We hire out warehouse equipment by the month, and customers now ask for a truck that moves pallets without a driver. We need a driverless pallet stacker with forks on a lifting mast. It will be worked hard by people who don't own it.

1. Load: 1,500 kg at 500 mm from the fork face. Pallets are 1,200 mm wide and 1,000 mm deep, with closed bottom boards. Fork openings are 90 mm high, start 25 mm above the floor and run from 75 to 400 mm each side of centre. Loads stand up to 1.8 m high, pallet included.
2. It picks from the open floor and sets down at 2.5 m fork height. There is 4.7 m clear wherever it lifts.
3. Travelling size: 1.3 m wide, 2.8 m long with forks, 2.75 m high (doorways). Mass up to 2,400 kg, for our tail lifts.
4. At least 1.2 m/s on open runs and 0.1 m/s lifting the full load. Ramps of 3%, 10 m long.
5. 15 pallets an hour over 50 m each way, for 3 hours between charges. It docks itself.
6. 48 V, and no motor above 3 kW, to suit our spares.
7. Fork carriage to ISO 2328 class 2A, so that our attachments fit.
8. No wires in customers' floors. People walk in the same aisles; ISO 3691-4 applies.
9. 500,000 full lifts in ten years, indoors, 0 to 40 °C.
10. Wheels, fork tips and bumper edges are changed on site with hand tools and a jack. The battery comes out without a crane.
11. 100 trucks a year, at no more than 32,000 dollars each.

The maker will be a handling-equipment firm with machining, sheet work, welding, painting and wiring. It has the usual outside suppliers for castings, forgings, gears, mouldings, hydraulics and electronics.

## Design

**Closed pallets rule out legs under the load**

Support legs can't enter a closed-bottom pallet, so they'd have to pass outside it. Each leg with wheel and safety edge takes about 165 mm, so a straddle truck would be 1,200 + 330 = 1,530 mm wide. The limit is 1,300.

A counterbalance truck has its mast ahead of the front axle, which puts the load centre about 820 mm out and the fork tips 1,390 mm out. Only 1,410 mm is then left behind the axle. Within 2,400 kg, and with a tipping margin of 1.7, nearly all the remaining weight would have to sit 1.2 m back. There's no room for that.

So the mast moves. Drawn in, the load centre is 150 mm ahead of the load axle. Run out by 550 mm, the fork face stands 85 mm beyond the tyres and the pallet can go down on open floor. A pallet is wider than the 820 mm between the legs, so its underside must be above 250 mm before the mast draws in.

**Holding 1,500 kg at full reach**

The load centre is then 700 mm ahead of the axle and tips with 1,500 × 0.70 = 1,050 kg·m. We estimate that the truck restores with 1,790 kg·m, to be proved on a tilt platform. Steel ballast under the battery and behind the drive supplies part of it.

One steered drive wheel stands 1,430 mm behind the axle, between two castors. Two driven wheels would double motors, gearboxes and controllers. Stiff castors could carry the rear and let the drive wheel spin, so ours are sprung at 0.4 kN preload and 40 N/mm. They go solid after 10 mm. About 4 kN should stay on the drive wheel at full reach.

**A mast that nobody looks through**

A single-stage mast would have to guide the carriage's top rollers at 3,040 mm, above the 2.75 m doorway. Two stages close to 1,993 mm. With 4.7 m clear, free lift isn't needed.

Two rams at the sides would keep a driver's view open. There's no driver, so one central ram does the work and saves a cylinder. Its 1,270 mm stroke is doubled by two chains, taking the fork top from 65 to 2,605 mm.

- Ram force is twice the load and carriage plus the inner mast: (2 × 1,675 + 140) × 9.81 = 34 kN, with the carriage estimated at 175 kg and the inner mast at 140 kg. On a 63 mm bore that's 110 bar; the relief valve opens at 135, or 42 kN. Taken as hinged at its strap and crosshead, 1,620 mm apart at full lift, the 40 mm rod buckles at π² × 206,000 × 125,700 / 1,620² = 97 kN.
- Each chain carries 1,675 × 9.81 / 2 = 8.2 kN against a strength of 67 kN.
- The pump's 11.5 L/min lifts the forks at 0.12 m/s. At 110 bar the oil takes 2.1 kW, or about 2.6 kW at the shaft, so a 3 kW motor is enough.

**Three slides, one roller diameter**

The leg rails, outer mast and inner mast all have 90 mm between their tracks, so twelve rollers of 89.5 mm serve all three slides. Bronze pads on the roller ends take side thrust.

The front reach rollers are worst loaded, at about 17.3 kN each. They're 36 mm wide and bear on 33 mm of plain S355 rail: 0.418 × √(17,300 × 206,000 / (33 × 44.75)) = 650 MPa. We accept 800 for this slow travel, subject to a wear test. A load stopped suddenly at full reach makes it about 780. The fork carriage's rollers carry less, about 13 kN each (1,500 × 9.81 × 0.60 / 0.35 / 2, plus the carriage's own weight). On flanges 55 mm wide only 19 mm of them would bear on the inner mast, which makes about 740 MPa. A sinking load that is stopped suddenly would take that to about 890 for a moment, over our limit. So the inner mast's flanges are 64 mm wide: 27 mm bears, at about 620 MPa and 750 in such a stop. The outer mast's top rollers find only 18 mm on the same flanges, and there's no room for more. At full lift they stand 488 mm above the inner mast's foot rollers, so each carries 13 × 0.35 / 0.488 = 9.3 kN. That makes about 650 MPa, and 780 in a stop. With masts 143 mm shorter it would be 920. Hardened strips would last longer but cost more. Rollers of 0.5 mm oversize can be fitted later, but they only take up wear.

Rolled mast profile would save welding, but 200 inner rails a year is a small order for a mill. We weld each from three flats, straighten it and mill 1 mm off its tracks so that the rollers bear flat.

The reach cylinder has a 50 mm bore and a 30 mm rod. Rolling drag and a 3% slope ask for about 1.6 kN, and it pulls 12.6 kN at 100 bar. At full flow it would move out at 98 mm/s but in at 152, so the pump is slowed to keep it near 90.

**Driving and steering**

- Traction: loaded on the ramp, (0.02 + 0.03) × 3,600 × 9.81 × 0.125 = 221 Nm at the wheel. The 2.2 kW motor gives 180 Nm continuously through 24:1 and 550 Nm at peak, enough for a 10 m ramp. At 2,600 rpm the 250 mm wheel runs at 1.4 m/s.
- Steering: turning on the spot under the gearbox's 16 kN limit takes about 0.7 × 16,000 × 0.080 / 4 = 224 Nm. A 750 W servo gives 320 Nm through 30:1 and a 5:1 ring gear.

The drive hangs from a crossed-roller ring in a 3 mm recess of the drive plate. That recess and the bores for motor, servo and steering encoder are milled in one set-up after welding. Otherwise weld distortion would shift the gear centres and the motor coupling.

**Seeing over the load, and people near it**

A load carried at 260 mm reaches 2,060 mm. The navigation lidar's window starts at 2,390 mm, on a tube arch over the cabinet. On the cabinet roof it would look into the load.

The truck travels rear end first. A safety scanner there has a 3 m field; stopping from 1.4 m/s at 1 m/s² with half a second's delay takes 1.7 m, or 2.1 m down a 3% ramp. Safety edges run round the rear and along the legs. Nothing scans the fork side, so the truck is held to 0.3 m/s that way. A second scanner would lift that limit, at extra cost. Even at 0.3 m/s the forks can crush someone against a wall, so it must be fitted. Where it can see past legs, forks and a carried pallet has to be worked out.

**Making 100 a year**

Castings would need patterns for many shapes in small lots. Plates are cut and tapped flat, bars and channels sawn, and the lot welded. Threads go straight into thick plate instead of welded nuts. Pins, stubs and cylinder parts are turned. The forged forks, gearbox, motors, battery, rollers and sensors are bought. The forks are rated 1,250 kg each, and at 1,070 mm their tip sensors look out 15 mm beyond a pallet.

**Hoses and cables across moving joints**

The lift hose stands in a loop that covers the reach stroke, and the mast cable hangs in another. The fork cable runs over its own pulley on the ram's crosshead, so it follows the carriage as the chains do.

**Assembly and repair**

The chassis is welded, milled and fitted with ballast, wheels, drive, pump, battery and power panel. The mast is built complete and rolled into the legs from the front, where one screw in each rail keeps it in. Forks and covers follow, and the wired arch comes last.

The 120 kg battery slides on acetal strips through the side door onto a trolley. Load wheels come off behind a cap and a circlip, and the drive wheel by five screws. Fork-tip guards are screwed on and safety edges stuck on. Changing the reach rollers means drawing out the mast, which is workshop work.

**Check against the brief**

- Load: forks, chains and ram met by calculation; stability to be tested, and so are the rails. In a sudden stop the reach rails and the inner mast's tracks come to about 780 MPa against our 800. That's too close to count as met on an estimated shock: it has to be measured, and the lowering valve must close more slowly if it's higher.
- Pallet: met. Forks 40 mm thick span 190 to 305 mm from centre, lead conduits included. The tips project 70 mm beyond the pallet, so back-to-back stacking needs a gap.
- Lift 2.5 m: met by calculation, to be tested under load. The forks must come in higher than they set down, and a full load costs them height. At the tips we estimate 16 mm for mast bending and roller play, 12 for the forks' own bending and 8 for chains and tyres, 36 mm in all. With 50 mm less stroke the forks would stop at 2,505 mm and couldn't set a load down there. From 2,605 mm the tips still come in at 2,569, which leaves 69 mm. A 1.8 m load then tops out at 4.3 m under 4.7.
- Size: met, at 1,150 wide, 2,505 long and 2,460 mm high.
- Mass: estimated 2,100 kg; to be weighed.
- Speed: met, 1.4 m/s rear end first; forks first only 0.3 m/s.
- Lifting speed: met, 0.12 m/s.
- Ramp: met on motor torque, and on grip, with 1.8 kN of push and an estimated 8 kN or more on the drive wheel.
- Duty: about 0.9 kWh an hour (0.25 lifting, 0.35 driving, 0.3 controls) from four fifths of a 4.8 kWh battery suggests 4 hours; to be tested, as are the pallet rate and docking.
- 48 V, 3 kW: met.
- Class 2A carriage: height and lips met, 407 mm over the bars. The A drop isn't shown: the forks' undersides hang 80 mm below the lower bar, which has to be compared with the standard, and the hooks moved if it differs. Some attachments locate in a centre notch and wouldn't fit a plain bar, so one is milled into the lip, 16 mm wide and 10 mm deep. Both bars are milled alike. The notch's size is our assumption: missed for those attachments until it has been compared with the standard.
- Guidance: met, no floor wires. ISO 3691-4: missed as long as the fork side is unscanned, which is its weak spot; the rest is to be tested.
- Life: the 40 mm chain tie and 25 mm carriage cheeks are estimated at a million lifts; to be tested. Wear of the inner mast's tracks is the weak spot; if they don't last, hardened strips must be added before release.
- Temperature: to be tested, with two fans cooling the controllers.
- Site repair: met for load wheels, fork tips, edges and battery. The drive wheel and castors are reached from under the skirt, which is to be tested. As the drive tyre wears, a shim must come out above each castor for every 3 mm.
- Price: not costed; parts and labour have to be added up against the 32,000 dollars before any truck is sold. It's served by the single ram, the mast without free lift, the single drive wheel, the built-up inner rails and the plain leg rails.

**Open points**

- Fork-side scanner: the model that follows doesn't have it yet, and no truck is released without it.
- Centre notch: no bar is milled before the notch's size has been compared with the standard, since every truck must take the attachments.

design.py (build123d, millimetres) builds the pieces and their assembly, and ends with product, the parts list, where each made piece names the folder of its shop programs. Its other words: bodies: what moves as one, the first standing still; joins: how the copies of a body hold; joints: a tree, each at 0 in the pose drawn; stops: copies that meet at the end of a range; couples: gears, screws, belts and cables; rolls: how it runs on the floor; cables: drawn only; order: each copy with the way it comes from, and how far; show: about six seconds of the product at work; along: threaded on before the wire is fixed; carries: the load of its use; yearly: how many are made in a year; spec: the ratings, loads, sizes and flows of such a product; drives: what moves each axis; tools: tool points with their payload; unit: two parts of one bought reducer or screw. Part 1 of 6:

FILE: design.py
"""Laser-guided reach stacker, 1.5 t at 500 mm, 2.5 m lift. x across, forks toward -y, origin on the floor under the load axle."""

from functools import cache
from math import atan2, cos, degrees, dist, hypot, pi, radians, sin, sqrt, tan

from build123d import *


# Legs and load wheels
WHEEL_D, WHEEL_W, HUB_D = 230, 85, 175
BAND_FIT = 0.09
RAIL_H, RAIL_W, RAIL_T = 128, 55, 19
RAIL_IN, RAIL_BOTTOM, LEG_TIP, LEG_END = 410, 100, -110, 1000
RAIL_OUT, RAIL_TOP, RAIL_MID = RAIL_IN + RAIL_W, RAIL_BOTTOM + RAIL_H, RAIL_BOTTOM + RAIL_H / 2
GUARD_W, GUARD_END, LEG_T = 90, 150, 8
LEG_OUT, AXLE_Z, WHEEL_X = RAIL_OUT + GUARD_W, WHEEL_D / 2, RAIL_OUT + 2
AXLE_D, BEARING_D, BEARING_W, BEARING_AT = 40, 80, 18, (8, 48)  # ball bearing 6208
CAP_D, CAP_T, CAP_SEAT, CAP_PCD, CAP_SCREWS, CAP_TURN = 136, 4, 77, 110, 3, 50
STOP_AT = (RAIL_IN + 19, -92)

# Cabinet
HALF, BELLY, SKIN = 450, 70, 3
FRONT_Y, FRONT_T, BULK_Y, BULK_T = 990, 20, 1245, 20
BAY_Y, ROOM_Y = FRONT_Y + FRONT_T, BULK_Y + BULK_T
SEAM_Y, REAR_Y, CORNER_R = 1450, 1690, 170
SIDE_T, SKIRT_T, SKIRT_Z, COVER_Z, DECK_Z, WALL_TOP = 15, 10, 132, 280, 925, 966
SILL_Z, DOOR_TOP, PANEL_TOP, FRAME_T = 274, 879, 689, 8
HINGE_Z, HINGE_SIZE, HINGE_T, LATCH_Z = (360, 671, 778), 50, 3.5, 575
DOOR_SWING, BOX_DOOR_SWING = 149, 178
HINGE_HOLES = [(u, v) for u in (-15, 15) for v in (-15, 15)]
LATCH_HOLES = [(x, LATCH_Z + v) for x in (345, 385) for v in (-16, 16)]
KEEPER_X, HOOK_PIVOT = 428, (24, 12)
KEEPER_Y = FRONT_Y - HOOK_PIVOT[1]  # the keeper lies just outside the hook's pivot, so that a pull draws the hook shut
WALL_HOLES = [(-358, 533), (-301, 533)]
PANEL_HOLES = [(y, z) for y in (FRONT_Y + FRONT_T / 2, BULK_Y + BULK_T / 2) for z in (SILL_Z + 30, PANEL_TOP - 30)]
LID_HOLES = [(x, y) for x in (-330, 330) for y in (FRONT_Y + FRONT_T / 2, BULK_Y + BULK_T / 2)]
DECK_HOLES = [(s * (HALF - SIDE_T / 2), y) for s in (-1, 1) for y in (1295, 1425)]
RIM_D, DOME_D, DOME_H = 32, 220, 55
DECK_FANS, DECK_FAN_HOLES = [(-190, 1520), (190, 1520)], [(u, v) for u in (-52.5, 52.5) for v in (-52.5, 52.5)]  # 120 mm fans draw air in by the vent panel and the drive plate
FAN_T, DECK_FAN, FAN_SLOT = 25, 120, 6
TUNNEL = (-285, 118, -165, 232)  # way for the reach cylinder and its hose
SLAB_T, SLAB_HALF, SLAB_Y, SLAB_BOLT_X = 110, 410, (1067, 1183), (-330, 0, 330)  # ballast
FLOOR_T, BLOCK_T, UPRIGHT, UPRIGHT_T, UPRIGHT_Y, UPRIGHT_BOLT_X = 20, 180, (660, 480), 70, 1630, (-110, 110)
BLOCK_HOLES = [(225, 1615), (345, 1555)]
BATTERY, BATTERY_BOLT_X, FLANGE_T = (720, 220, 405), 390, 6  # its top runs 3 under the ledges, which keep it from tipping as it is drawn onto a trolley
SLIDE, SLIDE_T, SLIDE_HOLES = (730, 50), 10, (-300, 0, 300)
CLEAT_D, CLEAT_H, CLEAT_HEAD = 24, SLIDE_T + FLANGE_T + 0.8, (40, 6)
BATTERY_Z, PLUG_AT, PLUG, PLUG_PINS, PLUG_LEAD_X = SILL_Z + SLIDE_T, (1062, 450), (78, 64, 56), (-15, 15), 421
BAY_MID = (BAY_Y + BULK_Y) / 2
SHELF_Z, SHELF_T, LEDGE = 712, 8, 20
SHELF_HOLES = [(x, y) for x in (-380, 0, 380) for y in (BAY_Y + LEDGE / 2, BULK_Y - LEDGE / 2)]
REACH_SENSOR = (405, 348)
LOOP_X, LOOP_Y, LOOP_Z = -182, 935, 290  # where the lift hose leaves the chassis
DROOP_AT, DROOP_DROP = (-420, 850), 390  # the mast cable hangs between two glands
SENSOR_WAY, RISER, SCANNER_WAY, HOSE_WAY, DUCT_WAY, CHARGE_WAY = (420, 255), (340, 1320), (0, 1578), (-150, 165), (-440, 585), (1345, 447)  # ways for cables and hoses
CHARGE_Y, CHARGE_Z, CHARGE_SIZE, CHARGE_T = 1395, 402, (250, 205, 62), 12
CHARGE_HOLES = [(u, v) for u in (-105, 38) for v in (-86, 86)]
CHARGE_BARS, CHARGE_STUDS, CHARGE_BAR_T = (-55, 0, 55), (-70, 70), 6
SLEEVE_D, SLEEVE_FLANGE, PALM_T, CONE_T, LUG_REACH = 18, (26, 4), 2, 1.5, 30  # bar, sleeve and lug are clamped metal to metal
SCANNER_Y, SCANNER_Z, SCANNER_W, SCANNER_BASE_H, SCANNER_HOOD_H = REAR_Y + 4, 144, 72, 40, 52  # its axis stands clear of the skirt: it sweeps 190 degrees
SCANNER_BACK, SCANNER_WINDOW, SCANNER_HOLES = SCANNER_Y - SCANNER_W / 2, (88, 246), [(-68, 195), (68, 195)]
SCANNER_TAPS = [(x, SCANNER_BASE_H / 2) for x in (-20, 20)]
SCANNER_TILT = 0.8  # degrees down: the beam leaves 192 above the floor, and lies at 175 after 1.2 m and at 150 after 3 m
CRADLE_W, CRADLE_T, CRADLE_H, CRADLE_GAP, LEVEL_TRAVEL = 90, 15, 65, 12, 4  # slots give the cradle its pitch and the bracket its roll
CRADLE_Y, BRACKET_BACK = SCANNER_BACK - CRADLE_T / 2, SCANNER_BACK - CRADLE_T - CRADLE_GAP
CRADLE_PIVOT, CRADLE_CLAMP, PITCH_SCREW, SCANNER_LEAD = (CRADLE_Y, SCANNER_Z + 54), (CRADLE_Y, SCANNER_Z + 12), (30, SCANNER_Z + 9), (0, SCANNER_Z + SCANNER_BASE_H / 2)
BUMPER_Z, BUMPER_H, BUMPER_X, BUMPER_Y, BUMPER_START, BUMPER_R, BUMPER_T = 100, 40, 520, 1750, 1190, 120, 25
BUMPER_BOLTS = [(y, BUMPER_Z + BUMPER_H + 20) for y in (1305, 1420)]

# Drive, steering and castors
DRIVE_Y, DRIVE_D, DRIVE_W = 1430, 250, 80
CASE_TOP, GEAR_T, SLEW_T, PLATE_T = 317, 25, 25, 25
SLEW_Z = CASE_TOP + GEAR_T + 2
SLEW_TOP, SLEW_SEAT, SLEW_FIT, SLEW_SINK = SLEW_Z + SLEW_T, 3, 0.04, 8.6  # the ring is centred in a recess of the drive plate; its screws' heads are sunk
PLATE_Z = SLEW_TOP - SLEW_SEAT
PLATE_TOP = PLATE_Z + PLATE_T
SLEW_D, SLEW_BORE, SLEW_RACE, INNER_PCD, OUTER_PCD = 210, 90, 146, 112, 187
SLEW_SCREWS = 12  # in each ring of the RU148G
MOTOR_PILOT, MOTOR_PCD, MOTOR_H, BRAKE_H, BRAKE_PCD = 150, 187, 300, 50, 132
MODULE, RING_TEETH, PINION_TEETH, BACKLASH = 3, 90, 18, 0.2
SERVO_X, SERVO_PILOT, SERVO_SHAFT, SERVO_PCD = MODULE * (RING_TEETH + PINION_TEETH) / 2, 80, 20, 100
LAY_X, HELICAL_RATIO, BEVEL_RATIO = 75, 4.36, 5.5
MESH_Z, MESH_TOP, INPUT_D = 270, 298, 19
FOOT_BEARING, NECK_BEARING, INPUT_SEAL = (15, 32, 9), (25, 47, 12), (25, 42, 7)  # ball bearings 6002 and 6005, one on each side of the mesh, and a lip seal
FOOT_BEARING_Z, NECK_BEARING_Z, INPUT_SEAL_Z = MESH_Z - FOOT_BEARING[2] - 0.5, MESH_TOP + 2, 314
COUPLING_D, COUPLING_HUB, JAW_H, JAW_GAP, JAWS, COUPLING_Z = 55, 19, 16, 2, 4, 325  # jaw coupling, size 24
COUPLING_TOP = COUPLING_Z + 2 * COUPLING_HUB + JAW_H + JAW_GAP
ANGLE_TURN, ANGLE_PILOT, ANGLE_H, ANGLE_HOLES = 132, 64, 70, [(-41, 0), (41, 0)]  # the steering's own encoder meshes with the ring gear
ANGLE_AT = (SERVO_X * cos(radians(ANGLE_TURN)), DRIVE_Y + SERVO_X * sin(radians(ANGLE_TURN)))
WHEEL_PCD, HOME_AT, RING_BORE, RING_PILOT = 70, (-118, DRIVE_Y), 70, 4
CASTOR_X, CASTOR_Y, CASTOR_H, CASTOR_D, CASTOR_TRAIL = 385, 1375, 170, 125, 35
CASTOR_TOP, CASTOR_HOLES = (96, 104, 8), [(u, v) for u in (-38, 38) for v in (-40, 40)]
CASTOR_SHIM, CASTOR_SHIMS = 3, 2  # one a side is taken out for each 3 mm that the drive tyre wears
CASTOR_ARCH = (130, 13)  # in the side plate, behind the bumper: a castor on its stop and without shims swivels 5 clear of it
PUMP_AT, TANK, PACK_HOLES = (-290, 1415), (200, 180, 220), [(u, v) for u in (-56, 56) for v in (-56, 56)]
PUMP_HOLES = [(u, v) for u in (-75, 75) for v in (-102, 102)]
LIFT_COIL_X = 25

# Mast
MAST_Y, MAST_DEPTH, MAST_T = 435, 120, 15
MAST_MID, MAST_BACK = MAST_Y + MAST_DEPTH / 2, MAST_Y + MAST_DEPTH
OUTER_X, OUTER_W, INNER_X, INNER_WEB, INNER_SPAN = 376, 45, 307, 12, (264, 328)  # the flanges reach inward under the carriage rollers' full width
BASE_Z, BASE_T, OUTER_TOP, NOTCH_Z = 75, 25, 1993, 1848
MAST_FOOT, BASE_END, CHEEK_T = BASE_Z + BASE_T, 975, 20
INNER_FOOT, INNER_TOP, HEADER_H, HEADER_T, HEADER_R = 430, 2298, 60, 8, 12
ROLLER_D, ROLLER_W, ROLLER_BORE, ROLLER_RING, ROLLER_RACE = 89.5, 30, 35, 22, 56
REACH_WIDER = 6  # the four reach rollers are so much wider than the others
ROLLER_SHIM, PAD_D, PAD_T, PAD_SINK, SIDE_PLAY = 2, 54, 9, 2, 0.5  # 0 to 4 of shims behind each roller set its greased pad to the rail's web
ROLLER_STACK = ROLLER_SHIM + ROLLER_RING + PAD_T + SIDE_PLAY
STUB_COLLAR, REACH_COLLAR = OUTER_X - MAST_T - INNER_X - ROLLER_STACK, RAIL_OUT - RAIL_T - OUTER_X - CHEEK_T - ROLLER_STACK - REACH_WIDER
STUB_D, STUB_SEAT, STUB_HOLE, STUB_SPIGOT = 48, ROLLER_SHIM + ROLLER_RING - 3, 24, 8
TOP_FLANGE, TOP_STUB_HOLES = (84, 14), [(-30, 0), (30, 0), (0, -30)]
REACH_ROLLER_Y, TOP_ROLLER_Z, FOOT_ROLLER_Z, FORK_ROLLER_Z = (505, 1195), 1918, 485, (800, 1150)
TAIL_H, TAIL_END, TAIL_WAY_X = 80, REACH_ROLLER_Y[1] + 35, OUTER_X - 8  # the cheeks' tails carry the rear rollers in under the battery
TRACK_STOCK = 1  # milled off the inner rails' flanges after welding
MIDDLE_TOP, MIDDLE_T, TOP_TIE_Z, TIE_T, TIE_Y, WASHER_T = 1403, 40, 1938, 25, 582, 8
ANCHOR_RISE, ANCHOR_HEAD, LUG_H = 25, 45, 20  # the anchors stand clear of their plates, so that a stretched chain can be taken up
CHAIN_PITCH, LINK_H, LINK_T, CHAIN_PIN, END_LINKS = 15.875, 15, 2.45, 6, 11  # leaf chain ISO 4347 LH1044
ANCHOR_W, ANCHOR_EYE, ANCHOR_SHANK, KEEPER_T = 22, 16, 85, 20
ANCHOR_PIN_Z = ANCHOR_RISE + ANCHOR_HEAD - ANCHOR_EYE / 2
LOW_TIE_Z, LOW_TIE_H, LOW_TIE_T = 545, 100, 12
BASE_TIE_Y, BASE_TIE_TOP = 560, 205
REACH, STROKE, RAISED = 550, 1270, 325  # the ram stands RAISED above its lowest place
RAM_Y, RAM_BORE, RAM_ROD, RAM_BASE = 505, 63, 40, 110
RAM_Z = MAST_FOOT + RAM_BASE
REACH_X, REACH_BORE, REACH_ROD, REACH_BASE = -225, 50, 30, 90  # reach cylinder
REACH_Y, PIN_BACK, PIN_D, FRONT_PIN_Y, EYE_L, LUG_T, LUG_GAP = 1385, 62, 20, 630, 35, 12, 68  # both ends float 4 each way on their pins
BARREL_T, SPIGOT, PISTON_L, NOSE, COLLAR_L, GLAND_HEAD, GLAND_THREAD = 5, 8, 45, 5, 65, 15, 41
PORT_RELIEF, BARREL_LEAD = [(0, 19), (1.5, 15), (1.5, 5), (0, 1)], (1, 3)  # the piston's seal passes clear of the port and is led into the barrel
COLLAR_SEAT, SEAT_WALL, SEAT_PLAY = 20, 4.5, 0.03  # the barrel's end is machined true to its honed bore, and centres collar and gland
PRESSURE_Z, PRESSURE_L, PRESSURE_WAY = -26, 58, (125, 140)  # the pressure sensor sits in the ram's base, where hose and valves lose nothing
WIPER_LIP, WIPER_W = 2, 5  # groove ISO 6195 type A
ROD_SOCKET, ROD_RING_Z, ROD_LEAD = 14, 38, 3  # an O-ring seals the rod in the piston
HEAD_Z, HEAD_SOCKET, SHEAVE_Z = 2093, 25, 2148
CROSSHEAD_PLATE, HEAD_HOLES = (120, 90, 15), [(u, v) for u in (-45, 45) for v in (-33, 33)]  # plate and screws keep the crosshead level if one chain takes the whole load
CHAIN_X, CHAIN_R, SHEAVE_D, SHEAVE_W, PULLEY_X = 100, 55, 130, 34, -165
SHEAVE_BORE, SHEAVE_SEAT, SHEAVE_BEARING_W, SHEAVE_HUB = 35, 62, 36, (80, 50)  # sheave bearing NNF 5007; a load that is lowered and stopped puts 24 kN on it
BORE_CLIP = (65, 2, 54)  # circlip DIN 472 for 62: groove, thickness, inside
MAST_GLAND_AT = (PULLEY_X, TIE_Y + 16)  # it grips the fork cable
FORK_GLAND_AT, GLAND_LUG = (PULLEY_X, RAM_Y - CHAIN_R + 4.5, 1015), (48, 10)  # on the carriage it is gripped plumb under its pulley, with 8 of slack
STRAP_X, STRAP_D = RAM_BORE / 2 + BARREL_T + 4, 8
DUCT_Z, DUCT_H, DUCT_W = 505, 710, 120
DUCT_HOLES = [(-OUTER_X - 22, DUCT_Z + 45), (-OUTER_X - 60, DUCT_Z + 28)]
WIRE_X, WIRE_Z = 230, 160  # draw-wire encoder
WIRE_HOLES = [(WIRE_X + u, WIRE_Z) for u in (-46, 46)]
TARGET_AT, GAUGE_AT, GAUGE_T = (530, 337), (-447, 360), 8

# Fork carriage
FORK_X, FORK_W, FORK_T, FORK_L, FORK_FACE, FORK_Z, SHANK_H = 255, 100, 40, 1070, 350, 715, 535
HEEL_R, HEEL_BACK_R, TAPER, TIP_L, TIP_T, TIP_W, TIP_R = 20, 40, 350, 170, 15, 50, 30
SKID_Y, SKID_W, SKID_L, SKID_H, SKID_RAMP = 18 - FORK_L, 84, 148, FORK_T - TIP_T, 30  # the guard under a tip ends flush with the blade's underside
SKID_BODY, SKID_FLANGE, SKID_POCKET, SKID_WAY = 52, 4, (34, 21), 94
SKID_HOLES = [(x, y) for x in (-34, 34) for y in (25, 62)]
TIP_SENSOR, TIP_SENSOR_Y, TIP_SENSOR_HOLES = (32, 40, 20), 59, [(-10, 0), (10, 0)]
CONDUIT, CONDUIT_END = (15, 20, 2), 15  # it carries the sensor's lead along the blade's inner flank
CONDUIT_X, CONDUIT_Y, CONDUIT_Z = (FORK_W + CONDUIT[0]) / 2, SKID_Y + SKID_WAY, -TIP_T - SKID_POCKET[1] / 2
CONDUIT_HOLES = [(y, CONDUIT_Z) for y in (-620, -385, -150)]  # close to the blade's neutral axis
LEAD_D, LEAD_CLIP_AT, LEAD_EYE = 4, (FORK_T / 2, 120), (11, 3)  # a clip keeps the lead behind the shank's face
BAR_Y, BAR_L, BAR_H, BAR_T = FORK_FACE + FORK_T, 780, 72, 40
BAR_Z, CLASS_2, LIP_T, LIP_H, LIP_ANGLE = 755, 407, 16, 13, 20  # ISO 2328 class 2 carriage
CENTRE_NOTCH = (16, 10)  # width and depth; attachments locate in it
BAR_TOP, LIP_SLOPE = BAR_Z + CLASS_2, tan(radians(LIP_ANGLE))
LIP_ROOT = LIP_T + LIP_H * LIP_SLOPE
HOOK, HOOK_W, HOOK_Z, LOCK_Y = (38, 28), 80, BAR_TOP - FORK_Z, 29
FORK_CHEEK_X = INNER_X - INNER_WEB - ROLLER_STACK - STUB_COLLAR
FORK_CHEEK_T = 25
REST_Y, REST_W, REST_T, REST_HALF, REST_TOP, REST_RAIL_Z = 380, 45, 10, 477, 1680, 1315
REST_BARS, REST_BOLTS = [155 * k for k in range(-2, 3)], [(BAR_Y + 20, z) for z in (985, 1120)]
FLAP_TOP, FLAP_W, FLAP_T, FLAP_OUT, FLAP_HOLES, FORK_BOX_Z = 1000, 90, 1, 70, (-25, 25), 950
VANE, VANE_R, VANE_X, VANE_Z, SWITCH_AT, SWITCH_L, SWITCH_GAP = (35, 40), 4, 51, 878, (368, 870), 70, 2  # the flap's vane covers the switch once a pallet is within 40 of the shanks
SWITCH_LUG_X, SWITCH_LUG_T, SWITCH_FACE = 20, 8, VANE_X - SWITCH_GAP

# Arch, control box and head
TUBE_W, TUBE_D, TUBE_T = 40, 80, 3
ARCH_X, ARCH_Y, ARCH_FOOT, KNEE_Z, CROWN_X, CROWN_Z = 480, 1365, 622, 1974, 257, 2226
FOOT_T, FOOT_H, FOOT_L = 10, 140, 146
FOOT_HOLES = [(ARCH_Y + u, ARCH_FOOT + v) for u in (-58, 58) for v in (28, 116)]
TRUNK_IN, TRUNK_OUT, TRUNK_D, SPARE_WAY_Z = 1360, 700, 30, 980
CROSS_Z, CROSS_Y = (1494, 1792), 1373
STRIP_X, STRIP_W, STRIP_T = 225, 66, 12
CROSS_HOLES = [(s * STRIP_X + u, z) for s in (-1, 1) for u in (-18, 18) for z in CROSS_Z]
STRIP_HOLES = [(s * STRIP_X + u, z) for s in (-1, 1) for u in (-18, 18) for z in (1548, 1735)]
BOX_HALF, BOX_Z, BOX_TOP, BOX_CUT, BOX_Y, BOX_REAR, BOX_T = 430, 1440, 2000, 88, 1405, 1615, 2
BOX_DOOR = (-378, 1482, 385, 1955)
SPACER_L, MOUNT_T = 20, 8
MOUNT_Y = BOX_Y + SKIN + SPACER_L
MOUNT_HOLES = [h for h in STRIP_HOLES if abs(h[0]) > STRIP_X]
SCREEN_AT, SCREEN, SCREEN_HOLES = (56, 1696), (427, 277), [(u, v) for u in (-204, 204) for v in (-100, 100)]
BUTTON_X, BUTTON_Z, BUTTON_HOLE = -212, (1787, 1716, 1661, 1594), 22.5
SPEAKER_AT, SPEAKER_HOLES = (-282, 1881), [(-42, 0), (42, 0)]
BOX_HINGE_Z, BOX_HINGE_HOLES = (1622, 1783), [(u, v) for u in (-16, 16) for v in (-30, 30)]
STIFFENER_T = 6  # behind both leaves of the hinges
BOX_LATCH_AT, SPINDLE_V, BOX_HINGE_T, CLINCH_HOLE = (352, 1717), -50, 4, 5.4
AERIAL_AT, SIDE_STOP_AT, SIDE_VENT_AT = (1540, 1720), (1500, 1640), (1500, 1535)
FANS, FAN_HOLES = [(-20, 1520), (170, 1520)], [(u, v) for u in (-35.75, 35.75) for v in (-35.75, 35.75)]  # 80 mm fans
SOCKET_AT, SOCKET_HOLES = (310, 1545), [(-42, 0), (42, 0)]
GLAND_X, GLAND_Y, HEAD_WAY, EDGE_WAY, SMALL_WAY_D, WAY_D, WIDE_WAY_D = 385, 1465, (-400, CROSS_Z[1]), (1325, 250), 12, 25, 50
BOARD, BOARD_AT, BOARD_POST = (160, 100, 1.6), (70, 1650), 14
BOARD_PLUGS = {"supply": (-45, -38), "fan 2": (15, -38), "fan 1": (45, -38), "spot": (-40, 38), "lamp": (-10, 38), "switches": (45, 38)}
BOARD_HOLES = [(u, v) for u in (-75, 75) for v in (-45, 45)]
HEAD_Y, HEAD_BASE = ARCH_Y - TUBE_D / 2, CROWN_Z + TUBE_W / 2
HEAD_HALF, HEAD_L, HEAD_EAVES, HEAD_H, HEAD_WALL, HEAD_T, HOOD_H = 188, 250, 74, 140, 2, 10, 70
HEAD_SIDE, HEAD_RIDGE, HEAD_BROW, HEAD_R = 120, 92, 55, 60  # the rear corners are cut at 45 degrees
HEAD_REAR, ROOF_Z = HEAD_HALF + HEAD_SIDE - HEAD_L, HEAD_H - HEAD_WALL
LIDAR_Y, LIDAR_HOLES = 125, [(u, v) for u in (-40, 40) for v in (-25, 40)]
CROWN_HOLES = [(x, 45) for x in (-120, 120)]
HEAD_SCREWS = [((HEAD_HALF, 50, 5.5), (1, 0, 0)), ((-HEAD_HALF, 50, 5.5), (-1, 0, 0)), ((0, HEAD_L, 5.5), (0, 1, 0)), *[((x, 0, 5.5), (0, -1, 0)) for x in (-140, 140)]]
HOOD_HOLES = [(0, LIDAR_Y + 58), (-50, LIDAR_Y - 29), (50, LIDAR_Y - 29)]
LAMP_AT, LAMP_BASE_H, SPOT_AT, CAMERA_Y = (-62, 155), 45, (85, 125), 218
SPOT_SIZE, SPOT_DROP, SPOT_AIM = (76, 44, 56), 85, 60  # from plumb: the spot falls 3.4 m behind the bumper
SPOT_HOLES, LAMP_HOLES, YOKE_W, YOKE_R = [(-18, 0), (18, 0)], [(0, -20), (0, 20)], 30, 4.5

# Electric units with a foot flange: length, width, height and place
SHELF_UNITS = {
    "Isolator": ((64, 90, 75), [(362, BAY_MID - 50)]),
    "Main fuse": ((64, 120, 38), [(292, BAY_MID + 40)]),
    "Contactor": ((64, 84, 85), [(222, BAY_MID + 52), (222, BAY_MID - 52), (362, BAY_MID + 52)]),
    "Precharge resistor": ((60, 72, 40), [(292, BAY_MID - 63)]),
    "Steering fuse": ((24, 84, 38), [(175, BAY_MID + 52)]),
    "Traction controller": ((180, 170, 70), [(70, BAY_MID)]),
    "Pump controller": ((180, 170, 70), [(-125, BAY_MID)]),
    "Steering driver": ((140, 84, 45), [(-305, BAY_MID + 50)]),
    "Converter": ((140, 84, 45), [(-305, BAY_MID - 50)]),
}
BOX_UNITS = {
    "Computer": ((240, 150, 60), [(60, 1805)]),
    "Safety controller": ((150, 110, 75), [(-130, 1650)]),
    "Radio": ((100, 130, 45), [(315, 1640)]),
    "Terminal rail": ((400, 60, 45), [(0, 1535)]),
}
ROOM_UNITS = {
    "Signal box": ((150, 110, 60), [(325, 1430)]),
}

PITCH = {3: 0.5, 4: 0.7, 5: 0.8, 6: 1, 8: 1.25, 10: 1.5, 12: 1.75, 16: 2}
CLEAR = {3: 3.4, 4: 4.5, 5: 5.5, 6: 6.6, 8: 9, 10: 11, 12: 13.5, 16: 17.5}
LEFT, RIGHT, FORE, AFT, DOWN, UP = (-1, 0, 0), (1, 0, 0), (0, -1, 0), (0, 1, 0), (0, 0, -1), (0, 0, 1)
SIDES, CUT = (1, -1), Mode.SUBTRACT


# Planes, sketches and features that many pieces share

def side(x=0):
    """Sketch plane with axes y, z; it extrudes toward +x."""
    return Plane.YZ.offset(x)


def front(y=0):
    """Sketch plane with axes x, z; it extrudes toward -y."""
    return Plane.XZ.offset(-y)


def level(z=0):
    """Sketch plane with axes x, y; it extrudes upward."""
    return Plane.XY.offset(z)


def rect(u0, v0, u1, v1, r=0):
    return [(u0, v0, r), (u1, v0, r), (u1, v1, r), (u0, v1, r)]


def centred(at, length, width, r=0):
    return rect(at[0] - length / 2, at[1] - width / 2, at[0] + length / 2, at[1] + width / 2, r)


def both_halves(half):
    return half + [(-p[0], *p[1:]) for p in reversed(half)]


def circle_of(pcd, count, start=0):
    return [(pcd / 2 * cos(radians(start + 360 * k / count)), pcd / 2 * sin(radians(start + 360 * k / count))) for k in range(count)]


def around(centre, spots):
    return [(centre[0] + u, centre[1] + v) for u, v in spots]


def outline(plane, corners):
    """A closed outline through corners (u, v) or (u, v, radius)."""
    with BuildSketch(plane) as shape:
        Polygon(*[c[:2] for c in corners], align=None)
        for u, v, r in [c for c in corners if c[2:] and c[2]]:
            fillet(shape.vertices().sort_by_distance((u, v, 0))[0], r)
    return shape.sketch


def circles(plane, spots, d):
    with BuildSketch(plane) as shape:
        with Locations(*spots):
            Circle(d / 2)
    return shape.sketch


def hexagon(plane, across_flats):
    with BuildSketch(plane) as shape:
        RegularPolygon(across_flats / 2, 6, major_radius=False)
    return shape.sketch


def slots(plane, spots, length, width, angle=0):
    with BuildSketch(plane) as shape:
        with Locations(*spots):
            SlotOverall(length, width, rotation=angle)
    return shape.sketch


def bent(plane, path, t, r):
    """The section of bent sheet: path is one face, the metal lies t to its left, r is the inside radius."""
    ways = [atan2(b[1] - a[1], b[0] - a[0]) for a, b in zip(path, path[1:])]
    face, back = [], []
    for corner, before, after in zip(path, [ways[0], *ways], [*ways, ways[-1]]):
        turn = (after - before + pi) % (2 * pi) - pi
        inner = corner[2] if corner[2:] else r
        radii = (0, 0) if abs(turn) < 1e-6 else (inner + t, inner) if turn > 0 else (inner, inner + t)
        reach, mean = t / cos(turn / 2), before + turn / 2
        face.append((*corner[:2], radii[0]))
        back.append((corner[0] - reach * sin(mean), corner[1] + reach * cos(mean), radii[1]))
    return outline(plane, face + back[::-1])


def half_section(profile):
    """The half section of a round piece about z, from (diameter, z) corners."""
    return outline(Plane.XZ, [(p[0] / 2, *p[1:]) for p in profile])


def channel(height, width, wall):
    """A channel with its back on the x axis and its flanges toward +y."""
    return outline(level(), both_halves([(height / 2, 0), (height / 2, width), (height / 2 - wall, width), (height / 2 - wall, wall)]))


def box_tube(plane, width, height, wall, r=None):
    r = r or 2 * wall
    with BuildSketch(plane) as shape:
        RectangleRounded(width, height, r)
        RectangleRounded(width - 2 * wall, height - 2 * wall, r - wall, mode=CUT)
    return shape.sketch


def holes(plane, spots, d, depth):
    """Round holes; a negative depth runs against the plane's normal."""
    extrude(circles(plane, spots, d), depth, mode=CUT)


def blind_taps(plane, spots, m, depth):
    """Blind tapped holes, drilled three pitches past the thread."""
    holes(plane, spots, m, depth)
    holes(plane, spots, round(m - PITCH[m] + 0.01, 1), depth + 3 * PITCH[m] * (1 if depth > 0 else -1))


def countersunk(plane, spots, m, depth, below=0):
    """Holes for ISO 10642 heads, sunk from the plane against its normal; the heads lie below the face by so much."""
    with Locations(plane), Locations(*spots):
        CounterSinkHole(CLEAR[m] / 2, 1.12 * m + below, depth, 90)


def grille(plane, centre, depth):
    """A round field of vent holes, 66 across."""
    holes(plane, around(centre, [(0, 0), *circle_of(20, 6), *circle_of(40, 12), *circle_of(60, 18)]), 6, depth)


def unit_holes(size):
    """Where the foot flange of an electric unit is screwed down."""
    length, width, _ = size
    return [(u, v * (width / 2 - 6)) for u in ((-length / 2 + 10, length / 2 - 10) if length > 120 else (0,)) for v in (-1, 1)]


def mount_holes(units):
    return [h for size, places in units.values() for place in places for h in around(place, unit_holes(size))]


def rear_path(inset, start=SEAM_Y):
    """The plan of the rounded rear, inset from its outer face."""
    return [(HALF - inset, start), (HALF - inset, REAR_Y - inset), (inset - HALF, REAR_Y - inset), (inset - HALF, start)]


def rear_plan(inset, start):
    a, b, c, d = rear_path(inset, start)
    return [a, (*b, CORNER_R - inset), (*c, CORNER_R - inset), d]


def wall_outline(left_top):
    """A cross wall: it hangs between the rails, and is set back where door and panel lie on its edges."""
    def edge(s, top):
        return [(s * x, z) for x, z in [(RAIL_IN, BELLY), (RAIL_IN, RAIL_TOP), (HALF, RAIL_TOP), (HALF, SILL_Z), (HALF - SKIN, SILL_Z), (HALF - SKIN, top), (HALF, top), (HALF, WALL_TOP)]]
    return edge(1, DOOR_TOP) + edge(-1, left_top)[::-1]


# Chassis

def make_leg_rail(s=1):
    with BuildPart() as rail:
        extrude(channel(RAIL_H, RAIL_W, RAIL_T), ROOM_Y - LEG_TIP)
        holes(side(s * RAIL_H / 2), [(RAIL_OUT - STOP_AT[0], STOP_AT[1] - LEG_TIP)], 10, -s * RAIL_T)
    return rail.part


def make_left_leg_rail():
    return make_leg_rail(-1)


def make_axle_block():
    with BuildPart() as block:
        extrude(outline(front(60), centred((0, 0), RAIL_W, 30)), 135)
    return block.part


def make_wheel_guard():
    with BuildPart() as guard:
        extrude(outline(side(), [(LEG_TIP, 183), (0, 183), (0, RAIL_BOTTOM), (GUARD_END, RAIL_BOTTOM), (GUARD_END, RAIL_TOP), (LEG_TIP, RAIL_TOP, 6)]), GUARD_W)
        extrude(circles(side(), [(0, AXLE_Z)], WHEEL_D + 34), GUARD_W)
        extrude(outline(side(), [(LEG_TIP - 30, -30), (GUARD_END, -30), (GUARD_END, RAIL_BOTTOM), (0, RAIL_BOTTOM), (0, 183), (LEG_TIP, 183), (LEG_TIP, 205), (LEG_TIP - 30, 205)]), GUARD_W, mode=CUT)
        holes(side(), [(0, AXLE_Z)], WHEEL_D + 12, GUARD_W)
    return guard.part


def make_leg_cover():
    with BuildPart() as cover:
        half = (LEG_END - LEG_T - GUARD_END) / 2
        extrude(bent(front(half), [(GUARD_W, RAIL_BOTTOM), (GUARD_W, RAIL_TOP), (0, RAIL_TOP)], LEG_T, 10), 2 * half)
    return cover.part


def make_leg_floor():  # it closes the leg to a box against the wheel's twist
    with BuildPart() as floor:
        half = (LEG_END - LEG_T - GUARD_END) / 2
        extrude(outline(level(RAIL_BOTTOM), rect(0, -half, GUARD_W - LEG_T, half)), LEG_T)
    return floor.part


def make_leg_end():
    with BuildPart() as end:
        extrude(outline(front(LEG_T / 2), [(0, RAIL_BOTTOM), (GUARD_W, RAIL_BOTTOM), (GUARD_W, RAIL_TOP, 10 + LEG_T), (0, RAIL_TOP)]), LEG_T)
    return end.part


def make_front_wall():
    with BuildPart() as wall:
        face = front(FRONT_Y)
        extrude(outline(face, wall_outline(PANEL_TOP)), -FRONT_T)
        extrude(outline(face, rect(*TUNNEL, 20)), -FRONT_T, mode=CUT)
        for s in SIDES:
            extrude(outline(face, rect(s * TAIL_WAY_X, RAIL_BOTTOM + RAIL_T, s * HALF, RAIL_TOP - RAIL_T, 8)), -FRONT_T, mode=CUT)
        holes(face, [SENSOR_WAY], SMALL_WAY_D, -FRONT_T)
        holes(face, [DROOP_AT], 16, -FRONT_T)
        holes(face, WALL_HOLES, 8, -FRONT_T)
        holes(face, LATCH_HOLES + around(REACH_SENSOR, [(0, -42), (0, 42)]), 5, -FRONT_T)
        blind_taps(level(WALL_TOP), [h for h in LID_HOLES if h[1] < BAY_Y], 6, -14)
        blind_taps(side(SKIN - HALF), [h for h in PANEL_HOLES if h[0] < BAY_Y], 5, 12)
    return wall.part


def make_bulkhead():
    with BuildPart() as wall:
        face = front(BULK_Y)
        extrude(outline(face, wall_outline(PANEL_TOP)), -BULK_T)
        extrude(outline(face, [(REACH_X + u, *rest) for u, *rest in both_halves([(LUG_GAP / 2, 126, 12), (LUG_GAP / 2, 201), (65, 201, 8), (65, 250, 8)])]), -BULK_T, mode=CUT)
        holes(face, [SENSOR_WAY], 12, -BULK_T)
        extrude(outline(face, rect(-385, 750, 385, 890, 25)), -BULK_T, mode=CUT)
        for z in HINGE_Z:  # room for the door's nuts
            extrude(outline(face, centred((HALF, z), 24, HINGE_SIZE, 4)), -BULK_T, mode=CUT)
        blind_taps(level(WALL_TOP), [h for h in LID_HOLES if h[1] > BULK_Y], 6, -14)
        blind_taps(side(SKIN - HALF), [h for h in PANEL_HOLES if h[0] > BULK_Y], 5, 12)
    return wall.part


def make_loop_bracket():
    with BuildPart() as bracket:
        left, right = LOOP_X - 25, LOOP_X + 25
        extrude(outline(level(), [(left, FRONT_Y), (left, LOOP_Y - 25, 15), (right, LOOP_Y - 25, 15), (right, FRONT_Y)]), 5)
        holes(level(), [(LOOP_X, LOOP_Y)], WAY_D, 5)
    return bracket.part


def make_bay_floor():
    with BuildPart() as floor:
        extrude(outline(level(), rect(-RAIL_IN, BAY_Y, RAIL_IN, BULK_Y)), FLOOR_T)
        holes(level(), [(x, y) for x in SLAB_BOLT_X for y in SLAB_Y], CLEAR[12], FLOOR_T)
    return floor.part


def side_frame(height):
    with BuildPart() as frame:
        extrude(outline(side(), rect(BAY_Y, 0, BULK_Y, height)), FRAME_T)
    return frame.part


def make_sill():
    return side_frame(SILL_Z - RAIL_TOP)


def make_door_header():
    return side_frame(WALL_TOP - 6 - DOOR_TOP)


def make_side_panel():
    return side_frame(WALL_TOP - 6 - PANEL_TOP)


def make_ledge():
    with BuildPart() as ledge:
        extrude(outline(side(-400), centred((0, -LEDGE / 2), LEDGE, LEDGE)), 800)
        holes(level(), sorted({(x, 0) for x, _ in SHELF_HOLES}), 6, -LEDGE)
    return ledge.part


def hinge_holes(leaf):
    """The battery door's hinge screws: behind the pin (1) or before it (-1)."""
    return [(ROOM_Y + u, z + v) for z in HINGE_Z for u, v in HINGE_HOLES if u * leaf > 0]


def make_side_plate(s=1):
    with BuildPart() as plate:
        extrude(outline(side(), rect(ROOM_Y, SKIRT_Z, SEAM_Y, DECK_Z)), SIDE_T)
        extrude(outline(side(), centred((CASTOR_Y, SKIRT_Z), CASTOR_ARCH[0], 2 * CASTOR_ARCH[1], 10)), SIDE_T, mode=CUT)
        holes(side(), FOOT_HOLES + BUMPER_BOLTS, 10, SIDE_T)
        holes(side(), [(ARCH_Y, TRUNK_OUT)], TRUNK_D, SIDE_T)
        blind_taps(level(DECK_Z), sorted({(SIDE_T / 2, y) for _, y in DECK_HOLES}), 6, -14)
        if s > 0:
            holes(side(), hinge_holes(1), 5, SIDE_T)
        else:
            holes(side(), around((CHARGE_Y, CHARGE_Z), CHARGE_HOLES), 6, SIDE_T)
            holes(side(), [CHARGE_WAY], WIDE_WAY_D, SIDE_T)
            holes(side(), [EDGE_WAY], WAY_D, SIDE_T)
    return plate.part


def make_left_side_plate():
    return make_side_plate(-1)


def make_skirt():
    with BuildPart() as skirt:
        extrude(bent(level(SKIRT_Z), rear_path(0), SKIRT_T, CORNER_R - SKIRT_T), COVER_Z - SKIRT_Z)
        extrude(outline(front(REAR_Y), rect(-SCANNER_WINDOW[0] / 2, SCANNER_Z - 2, SCANNER_WINDOW[0] / 2, SCANNER_WINDOW[1], 5)), SKIRT_T, mode=CUT)
        holes(front(REAR_Y), SCANNER_HOLES, CLEAR[5], SKIRT_T)
    return skirt.part


def make_drive_plate():
    with BuildPart() as plate:
        top, axis, servo = level(PLATE_T), (0, DRIVE_Y), (SERVO_X, DRIVE_Y)
        extrude(outline(top, rear_plan(SIDE_T, ROOM_Y)), -PLATE_T)
        holes(top, [axis], MOTOR_PILOT, -PLATE_T)
        holes(top, [servo], SERVO_PILOT, -PLATE_T)
        holes(top, [ANGLE_AT], ANGLE_PILOT, -PLATE_T)
        extrude(slots(top, [SCANNER_WAY], 70, 30), -PLATE_T, mode=CUT)
        extrude(outline(top, centred((PUMP_AT[0], ROOM_Y), 120, 66, 10)), -PLATE_T, mode=CUT)
        holes(top, [RISER], WIDE_WAY_D, -PLATE_T)
        blind_taps(top, mount_holes(ROOM_UNITS) + around(ANGLE_AT, ANGLE_HOLES), 5, -10)
        holes(level(), [axis], SLEW_D + SLEW_FIT, SLEW_SEAT)  # H7
        holes(top, around(axis, circle_of(OUTER_PCD, SLEW_SCREWS)), 8, -PLATE_T)
        holes(top, around(axis, circle_of(MOTOR_PCD, 4, 45)), 10, -PLATE_T)
        holes(top, around(servo, circle_of(SERVO_PCD + 10, 4, 45)) + around(PUMP_AT, PUMP_HOLES), 8, -PLATE_T)
        holes(top, [HOME_AT], 12, -PLATE_T)
        holes(top, [(x, UPRIGHT_Y) for x in UPRIGHT_BOLT_X], CLEAR[16], -PLATE_T)
        holes(top, [(s * x, y) for s in SIDES for x, y in BLOCK_HOLES], 16, -PLATE_T)
    return plate.part


def make_castor_plate():
    with BuildPart() as plate:
        extrude(outline(level(), rect(-60, ROOM_Y - CASTOR_Y, HALF - SIDE_T - CASTOR_X, 65)), FLOOR_T)
        holes(level(), CASTOR_HOLES, 10, FLOOR_T)
    return plate.part


def make_castor_shim():
    with BuildPart() as shim:
        extrude(outline(level(), centred((0, 0), *CASTOR_TOP[:2], 8)), CASTOR_SHIM)
        holes(level(), CASTOR_HOLES, CLEAR[10], CASTOR_SHIM)
    return shim.part


def lug(root, top, bottom):
    with BuildPart() as plate:
        end = -30 if root > 0 else 30
        extrude(outline(side(-LUG_T / 2), [(root, bottom), (end, bottom), (end, top, 20), (root, top)]), LUG_T)
        holes(side(-LUG_T / 2), [(0, 0)], PIN_D, LUG_T)
    return plate.part


def make_cylinder_lug():
    return lug(ROOM_Y - REACH_Y - PIN_BACK, 35, -35)


def make_ballast_slab():
    with BuildPart() as slab:
        x0, _, x1, top = TUNNEL
        bottom = BELLY + FLOOR_T
        sides = both_halves([(TAIL_WAY_X, bottom), (TAIL_WAY_X, RAIL_TOP + 4, 10), (SLAB_HALF, RAIL_TOP + 4), (SLAB_HALF, SILL_Z)])
        extrude(outline(front(SLAB_T / 2), [(x0, bottom), (x0, top - 6, 20), (x1, top - 6, 20), (x1, bottom), *sides]), SLAB_T)
        blind_taps(level(bottom), [(x, 0) for x in SLAB_BOLT_X], 12, 26)
        blind_taps(level(SILL_Z), [(s * BATTERY_BOLT_X, 0) for s in SIDES], 10, -22)
        blind_taps(level(SILL_Z), [(x, 0) for x in SLIDE_HOLES], 6, -14)
    return slab.part


def make_slide_strip():  # the battery slides on it
    with BuildPart() as strip:
        extrude(outline(level(), centred((0, 0), *SLIDE, 10)), SLIDE_T)
        countersunk(level(SLIDE_T), [(x, 0) for x in SLIDE_HOLES], 6, SLIDE_T, 1)
    return strip.part


def make_battery_cleat():
    """The battery's flange slides under the far two, which stay; the near two are screwed in behind it"""
    with BuildPart() as cleat:
        (d, t), h = CLEAT_HEAD, CLEAT_H
        revolve(half_section([(CLEAR[10], 0), (CLEAT_D, 0), (CLEAT_D, h), (d - 4, h), (d, h + 2), (d, h + t), (CLEAR[10], h + t)]))
    return cleat.part


def make_rear_ballast():
    with BuildPart() as slab:
        extrude(outline(front(UPRIGHT_T / 2), both_halves([(UPRIGHT[0] / 2, 0), (UPRIGHT[0] / 2, UPRIGHT[1], 40)])), UPRIGHT_T)
        blind_taps(level(), [(x, 0) for x in UPRIGHT_BOLT_X], 16, 32)
    return slab.part


def make_ballast_block():
    with BuildPart() as block:
        x, y = HALF - SIDE_T - 3, REAR_Y - SIDE_T - 3
        extrude(outline(level(-BLOCK_T / 2), [(165, 1490, 15), (x, 1490, 10), (x, y, CORNER_R - SIDE_T - 3), (165, y, 15)]), BLOCK_T)
        holes(level(-BLOCK_T / 2), BLOCK_HOLES, CLEAR[16], BLOCK_T)
    return block.part


# Load wheels

SLIDING, TIGHT = -0.02, 0.01  # on a shaft's diameter: g6 and k6


def circlip_groove(d, z, fit):
    """A DIN 471 groove on a shaft of diameter d, from z upward."""
    root, width = CIRCLIP[d][0], CIRCLIP[d][1] + 0.1
    return [(d + fit, z), (root, z), (root, z + width), (d + fit, z + width)]


CIRCLIP = {20: (19, 1.2, 24.2), 35: (33, 1.5, 44), 40: (37.5, 1.75, 50)}  # DIN 471: groove, thickness, outside
AXLE_SEAT = WHEEL_X - RAIL_OUT + BEARING_AT[0]
AXLE_CLIP = WHEEL_X - RAIL_OUT + BEARING_AT[1] + BEARING_W


def make_stub_axle():
    with BuildPart() as axle:
        d, end = AXLE_D + SLIDING, AXLE_CLIP + 6
        revolve(half_section([(0, 0), (52, 0), (52, AXLE_SEAT), (d, AXLE_SEAT), *circlip_groove(AXLE_D, AXLE_CLIP, SLIDING), (d, end - 1), (d - 2, end), (0, end)]))
    return axle.part


def spacer(bore, outside, length):
    with BuildPart() as tube:
        revolve(half_section(rect(bore, 0, outside, length)))
    return tube.part


def make_wheel_spacer():  # between the bearings' inner rings
    return spacer(AXLE_D + 0.5, 50, BEARING_AT[1] - BEARING_AT[0] - BEARING_W)


def make_wheel_hub():
    with BuildPart() as hub:
        a, b, seat = BEARING_AT[0] + BEARING_W, BEARING_AT[1], BEARING_D - 0.03  # N7
        revolve(half_section([(BEARING_D + 2, 0), (HUB_D - 2, 0), (HUB_D, 1), (HUB_D, WHEEL_W - 1), (HUB_D - 2, WHEEL_W), (CAP_D + 14, WHEEL_W), (CAP_D + 2, CAP_SEAT), (BEARING_D + 2, CAP_SEAT),
                              (seat, CAP_SEAT - 1), (seat, b), (72, b), (72, a), (seat, a), (seat, 1)]))
        blind_taps(level(CAP_SEAT), circle_of(CAP_PCD, CAP_SCREWS, CAP_TURN), 6, -12)
    return hub.part


def make_hub_cap():
    with BuildPart() as cap:
        revolve(half_section([(0, 0), (CAP_D, 0), (CAP_D, CAP_T - 1), (CAP_D - 2, CAP_T), (62, CAP_T), (54, CAP_T + 4), (0, CAP_T + 4)]))
        holes(level(), circle_of(CAP_PCD, CAP_SCREWS, CAP_TURN), CLEAR[6], CAP_T)
    return cap.part


# Steering gears

def gear_outline(plane, teeth, turn=0):
    """Involute teeth of 20 degrees; one tooth stands on +x, turned by turn."""
    pitch = MODULE * teeth / 2
    base, root, tip = pitch * cos(radians(20)), pitch - 1.25 * MODULE, pitch + MODULE

    def half_angle(r):
        roll = sqrt(max((r / base) ** 2 - 1, 0))
        return (pi * MODULE - BACKLASH) / (4 * pitch) + tan(radians(20)) - radians(20) - roll + atan2(roll, 1)

    def spot(r, k, s):
        angle = radians(turn) + 2 * pi * k / teeth + s * half_angle(r)
        return r * cos(angle), r * sin(angle)

    start, edges = max(base, root), []
    for k in range(teeth):
        for s in SIDES:
            edges.append(Edge.make_spline([Vector(spot(start + (tip - start) * f, k, s)) for f in (0, 0.15, 0.4, 0.7, 1)]))
            edges += [Edge.make_line(spot(root, k, s), spot(base, k, s))] if root < base else []
        edges += [Edge.make_three_point_arc(spot(tip, k, -1), spot(tip, k, 0), spot(tip, k, 1)), Edge.make_three_point_arc(spot(root, k, 1), spot(root, k + 0.5, 0), spot(root, k + 1, -1))]
    with BuildSketch(plane) as shape:
        add(Face(Wire(edges)))
    return shape.sketch


def make_ring_gear():
    with BuildPart() as gear:
        extrude(gear_outline(level(), RING_TEETH), GEAR_T)
        extrude(circles(level(GEAR_T), [(0, 0)], SLEW_RACE - 8), SLEW_Z - CASE_TOP - GEAR_T)
        pilot, top = SLEW_BORE - 0.05, GEAR_T + 2 + RING_PILOT
        revolve(half_section([(0, 0), (pilot, 0), (pilot, top - 1), (pilot - 2, top), (0, top)]))
        revolve(half_section([(0, 0), (RING_BORE + 2, 0), (RING_BORE, 1), (RING_BORE, top), (0, top)]), mode=CUT)
        holes(level(), circle_of(INNER_PCD, SLEW_SCREWS), CLEAR[8], GEAR_T + 2)
        holes(level(), [(HOME_AT[0], 0)], 16, GEAR_T)  # the home switch sees this hole straight ahead
    return gear.part


def make_steering_pinion():
    with BuildPart() as pinion:
        extrude(gear_outline(level(), PINION_TEETH), GEAR_T + 4)
        holes(level(), [(0, 0)], SERVO_SHAFT, GEAR_T + 4)
        extrude(outline(level(), rect(0, -3, SERVO_SHAFT / 2 + 2.8, 3)), GEAR_T + 4, mode=CUT)  # keyway DIN 6885, 6 wide
    return pinion.part


# Covers and fittings of the cabinet

def make_battery_door():
    with BuildPart() as door:
        extrude(outline(side(HALF - SKIN), rect(FRONT_Y, SILL_Z + 1, ROOM_Y - 1, DOOR_TOP - 1)), SKIN)
        extrude(bent(level(LATCH_Z - 15), [(KEEPER_X - 12, KEEPER_Y - SKIN), (HALF, KEEPER_Y - SKIN), (HALF, FRONT_Y + 10)], SKIN, SKIN), 30)
        holes(front(KEEPER_Y), [(KEEPER_X + 1, LATCH_Z)], 10, SKIN)
        holes(side(HALF - SKIN), hinge_holes(-1), CLEAR[5], SKIN)
    return door.part

def make_vent_panel():
    with BuildPart() as panel:
        extrude(outline(side(), rect(FRONT_Y, SILL_Z + 1, ROOM_Y - 1, PANEL_TOP - 1, 2)), SKIN)
        extrude(slots(side(), [(BAY_MID, 615)], 90, 24), SKIN, mode=CUT)
        for k, length in enumerate((25, 55, 85, 110)):
            extrude(slots(side(), [(BAY_MID - 49 + 9 * k, 325 + 32 * k)], length, 14, -35), SKIN, mode=CUT)
        holes(side(), PANEL_HOLES, CLEAR[5], SKIN)
    return panel.part


def tray(length, width, depth, t):
    """A sheet tray with four flanges: its outer floor on z = 0, open upward."""
    with BuildPart() as pan:
        x, y = length / 2, width / 2
        extrude(bent(front(y - 2 * t), [(-x, depth), (-x, 0), (x, 0), (x, depth)], t, t), width - 4 * t)
        extrude(bent(side(2 * t - x), [(-y, depth), (-y, 0), (y, 0), (y, depth)], t, t), length - 4 * t)
    return pan.part


LID_Y = (FRONT_Y + ROOM_Y) / 2


def make_lid():
    with BuildPart() as lid:
        add(tray(2 * HALF + 8, ROOM_Y - FRONT_Y + 8, WALL_TOP + BOX_T - DECK_Z - 1, BOX_T))
        holes(level(), [(x, y - LID_Y) for x, y in LID_HOLES], CLEAR[6], BOX_T)
    return lid.part


def make_rear_cover():
    with BuildPart() as cover:
        extrude(bent(level(COVER_Z), rear_path(0, SEAM_Y + 1), BOX_T, CORNER_R - BOX_T), DECK_Z - RIM_D / 2 - COVER_Z)
    return cover.part


RIM_INSET = BOX_T + RIM_D / 2


def make_cover_rim():
    """The cover's rounded shoulder is a tube."""
    with BuildPart() as rim:
        with BuildLine() as path:
            FilletPolyline(rear_path(RIM_INSET, SEAM_Y + 1), radius=CORNER_R - RIM_INSET)
        with BuildSketch(front(SEAM_Y + 1)):
            with Locations((HALF - RIM_INSET, 0)):
                Circle(RIM_D / 2)
                Circle(RIM_D / 2 - 2.5, mode=CUT)
        sweep(path=path.line)
    return rim.part


def make_cover_deck():
    with BuildPart() as deck:
        a, b, c, d = rear_plan(RIM_INSET, SEAM_Y)
        extrude(outline(level(), [(HALF, ROOM_Y + 6), (HALF, SEAM_Y), a, b, c, d, (-HALF, SEAM_Y), (-HALF, ROOM_Y + 6)]), SKIN)
        holes(level(), [(0, DRIVE_Y)], DOME_D - 40, SKIN)
        holes(level(), DECK_HOLES, CLEAR[6], SKIN)
        for fan in DECK_FANS:
            holes(level(), around(fan, DECK_FAN_HOLES), CLEAR[4], SKIN)
            for v in range(-50, 51, 10):
                extrude(slots(level(), around(fan, [(0, v)]), round(2 * sqrt((DECK_FAN / 2 - 3) ** 2 - v**2)), FAN_SLOT), SKIN, mode=CUT)
    return deck.part


def make_cover_dome():
    with BuildPart() as dome:
        revolve(bent(Plane.XZ, [(DOME_D / 2, 0), (DOME_D / 2 - 6, DOME_H), (0, DOME_H)], 1.5, 20))
    return dome.part


def make_power_shelf():
    with BuildPart() as shelf:
        extrude(outline(level(), rect(-400, BAY_Y + 2, 400, BULK_Y - 2, 5)), SHELF_T)
        holes(level(), SHELF_HOLES, CLEAR[6], SHELF_T)
        holes(level(), mount_holes(SHELF_UNITS), 5, SHELF_T)
    return shelf.part


def make_charge_housing():
    with BuildPart() as housing:
        add(tray(*CHARGE_SIZE, SKIN))
        holes(level(), [(-u, v) for u, v in CHARGE_HOLES], CLEAR[6], SKIN)
        holes(level(), [(CHARGE_Y - CHARGE_WAY[0], CHARGE_WAY[1] - CHARGE_Z)], WIDE_WAY_D, SKIN)
    return housing.part


def make_charge_plate():
    with BuildPart() as plate:
        extrude(outline(level(), centred((0, 0), *CHARGE_SIZE[:2], 12)), CHARGE_T)
        holes(level(), [(-u, v) for u, v in CHARGE_HOLES], CLEAR[6], CHARGE_T)
        holes(level(), [(u, v) for u in CHARGE_STUDS for v in CHARGE_BARS], SLEEVE_D + 0.3, CHARGE_T)
    return plate.part


def make_charge_spacer():  # the plate's screws clamp through it
    return spacer(7, 12, CHARGE_SIZE[2] - SKIN)


def make_charge_bar():
    with BuildPart() as bar:
        extrude(outline(level(), centred((0, 0), 190, 25, 3)), CHARGE_BAR_T)
        countersunk(level(CHARGE_BAR_T), [(u, 0) for u in CHARGE_STUDS], 6, CHARGE_BAR_T)
    return bar.part


def make_charge_sleeve():  # it takes the stud's force and the current through the plate
    with BuildPart() as sleeve:
        d, t = SLEEVE_FLANGE
        revolve(half_section([(CLEAR[6], 0), (SLEEVE_D - 1, 0), (SLEEVE_D, 0.5), (SLEEVE_D, CHARGE_T), (d, CHARGE_T), (d, CHARGE_T + t), (CLEAR[6], CHARGE_T + t)]))
    return sleeve.part


def make_scanner_bracket():
    with BuildPart() as bracket:
        y, half = REAR_Y - SKIRT_T, CRADLE_W / 2
        extrude(bent(level(SCANNER_Z), both_halves([(86, y), (half, y), (half, BRACKET_BACK)]), SKIN, SKIN), CRADLE_H)
        extrude(slots(front(y), SCANNER_HOLES, CLEAR[5] + LEVEL_TRAVEL, CLEAR[5], 90), SKIN, mode=CUT)
        holes(side(-half - SKIN), [CRADLE_PIVOT], CLEAR[5], CRADLE_W + 2 * SKIN)
        extrude(slots(side(-half - SKIN), [CRADLE_CLAMP], CLEAR[5] + LEVEL_TRAVEL, CLEAR[5]), CRADLE_W + 2 * SKIN, mode=CUT)
        holes(front(BRACKET_BACK), [PITCH_SCREW], 5, SKIN)
        holes(front(BRACKET_BACK), [SCANNER_LEAD], WAY_D, SKIN)
    return bracket.part
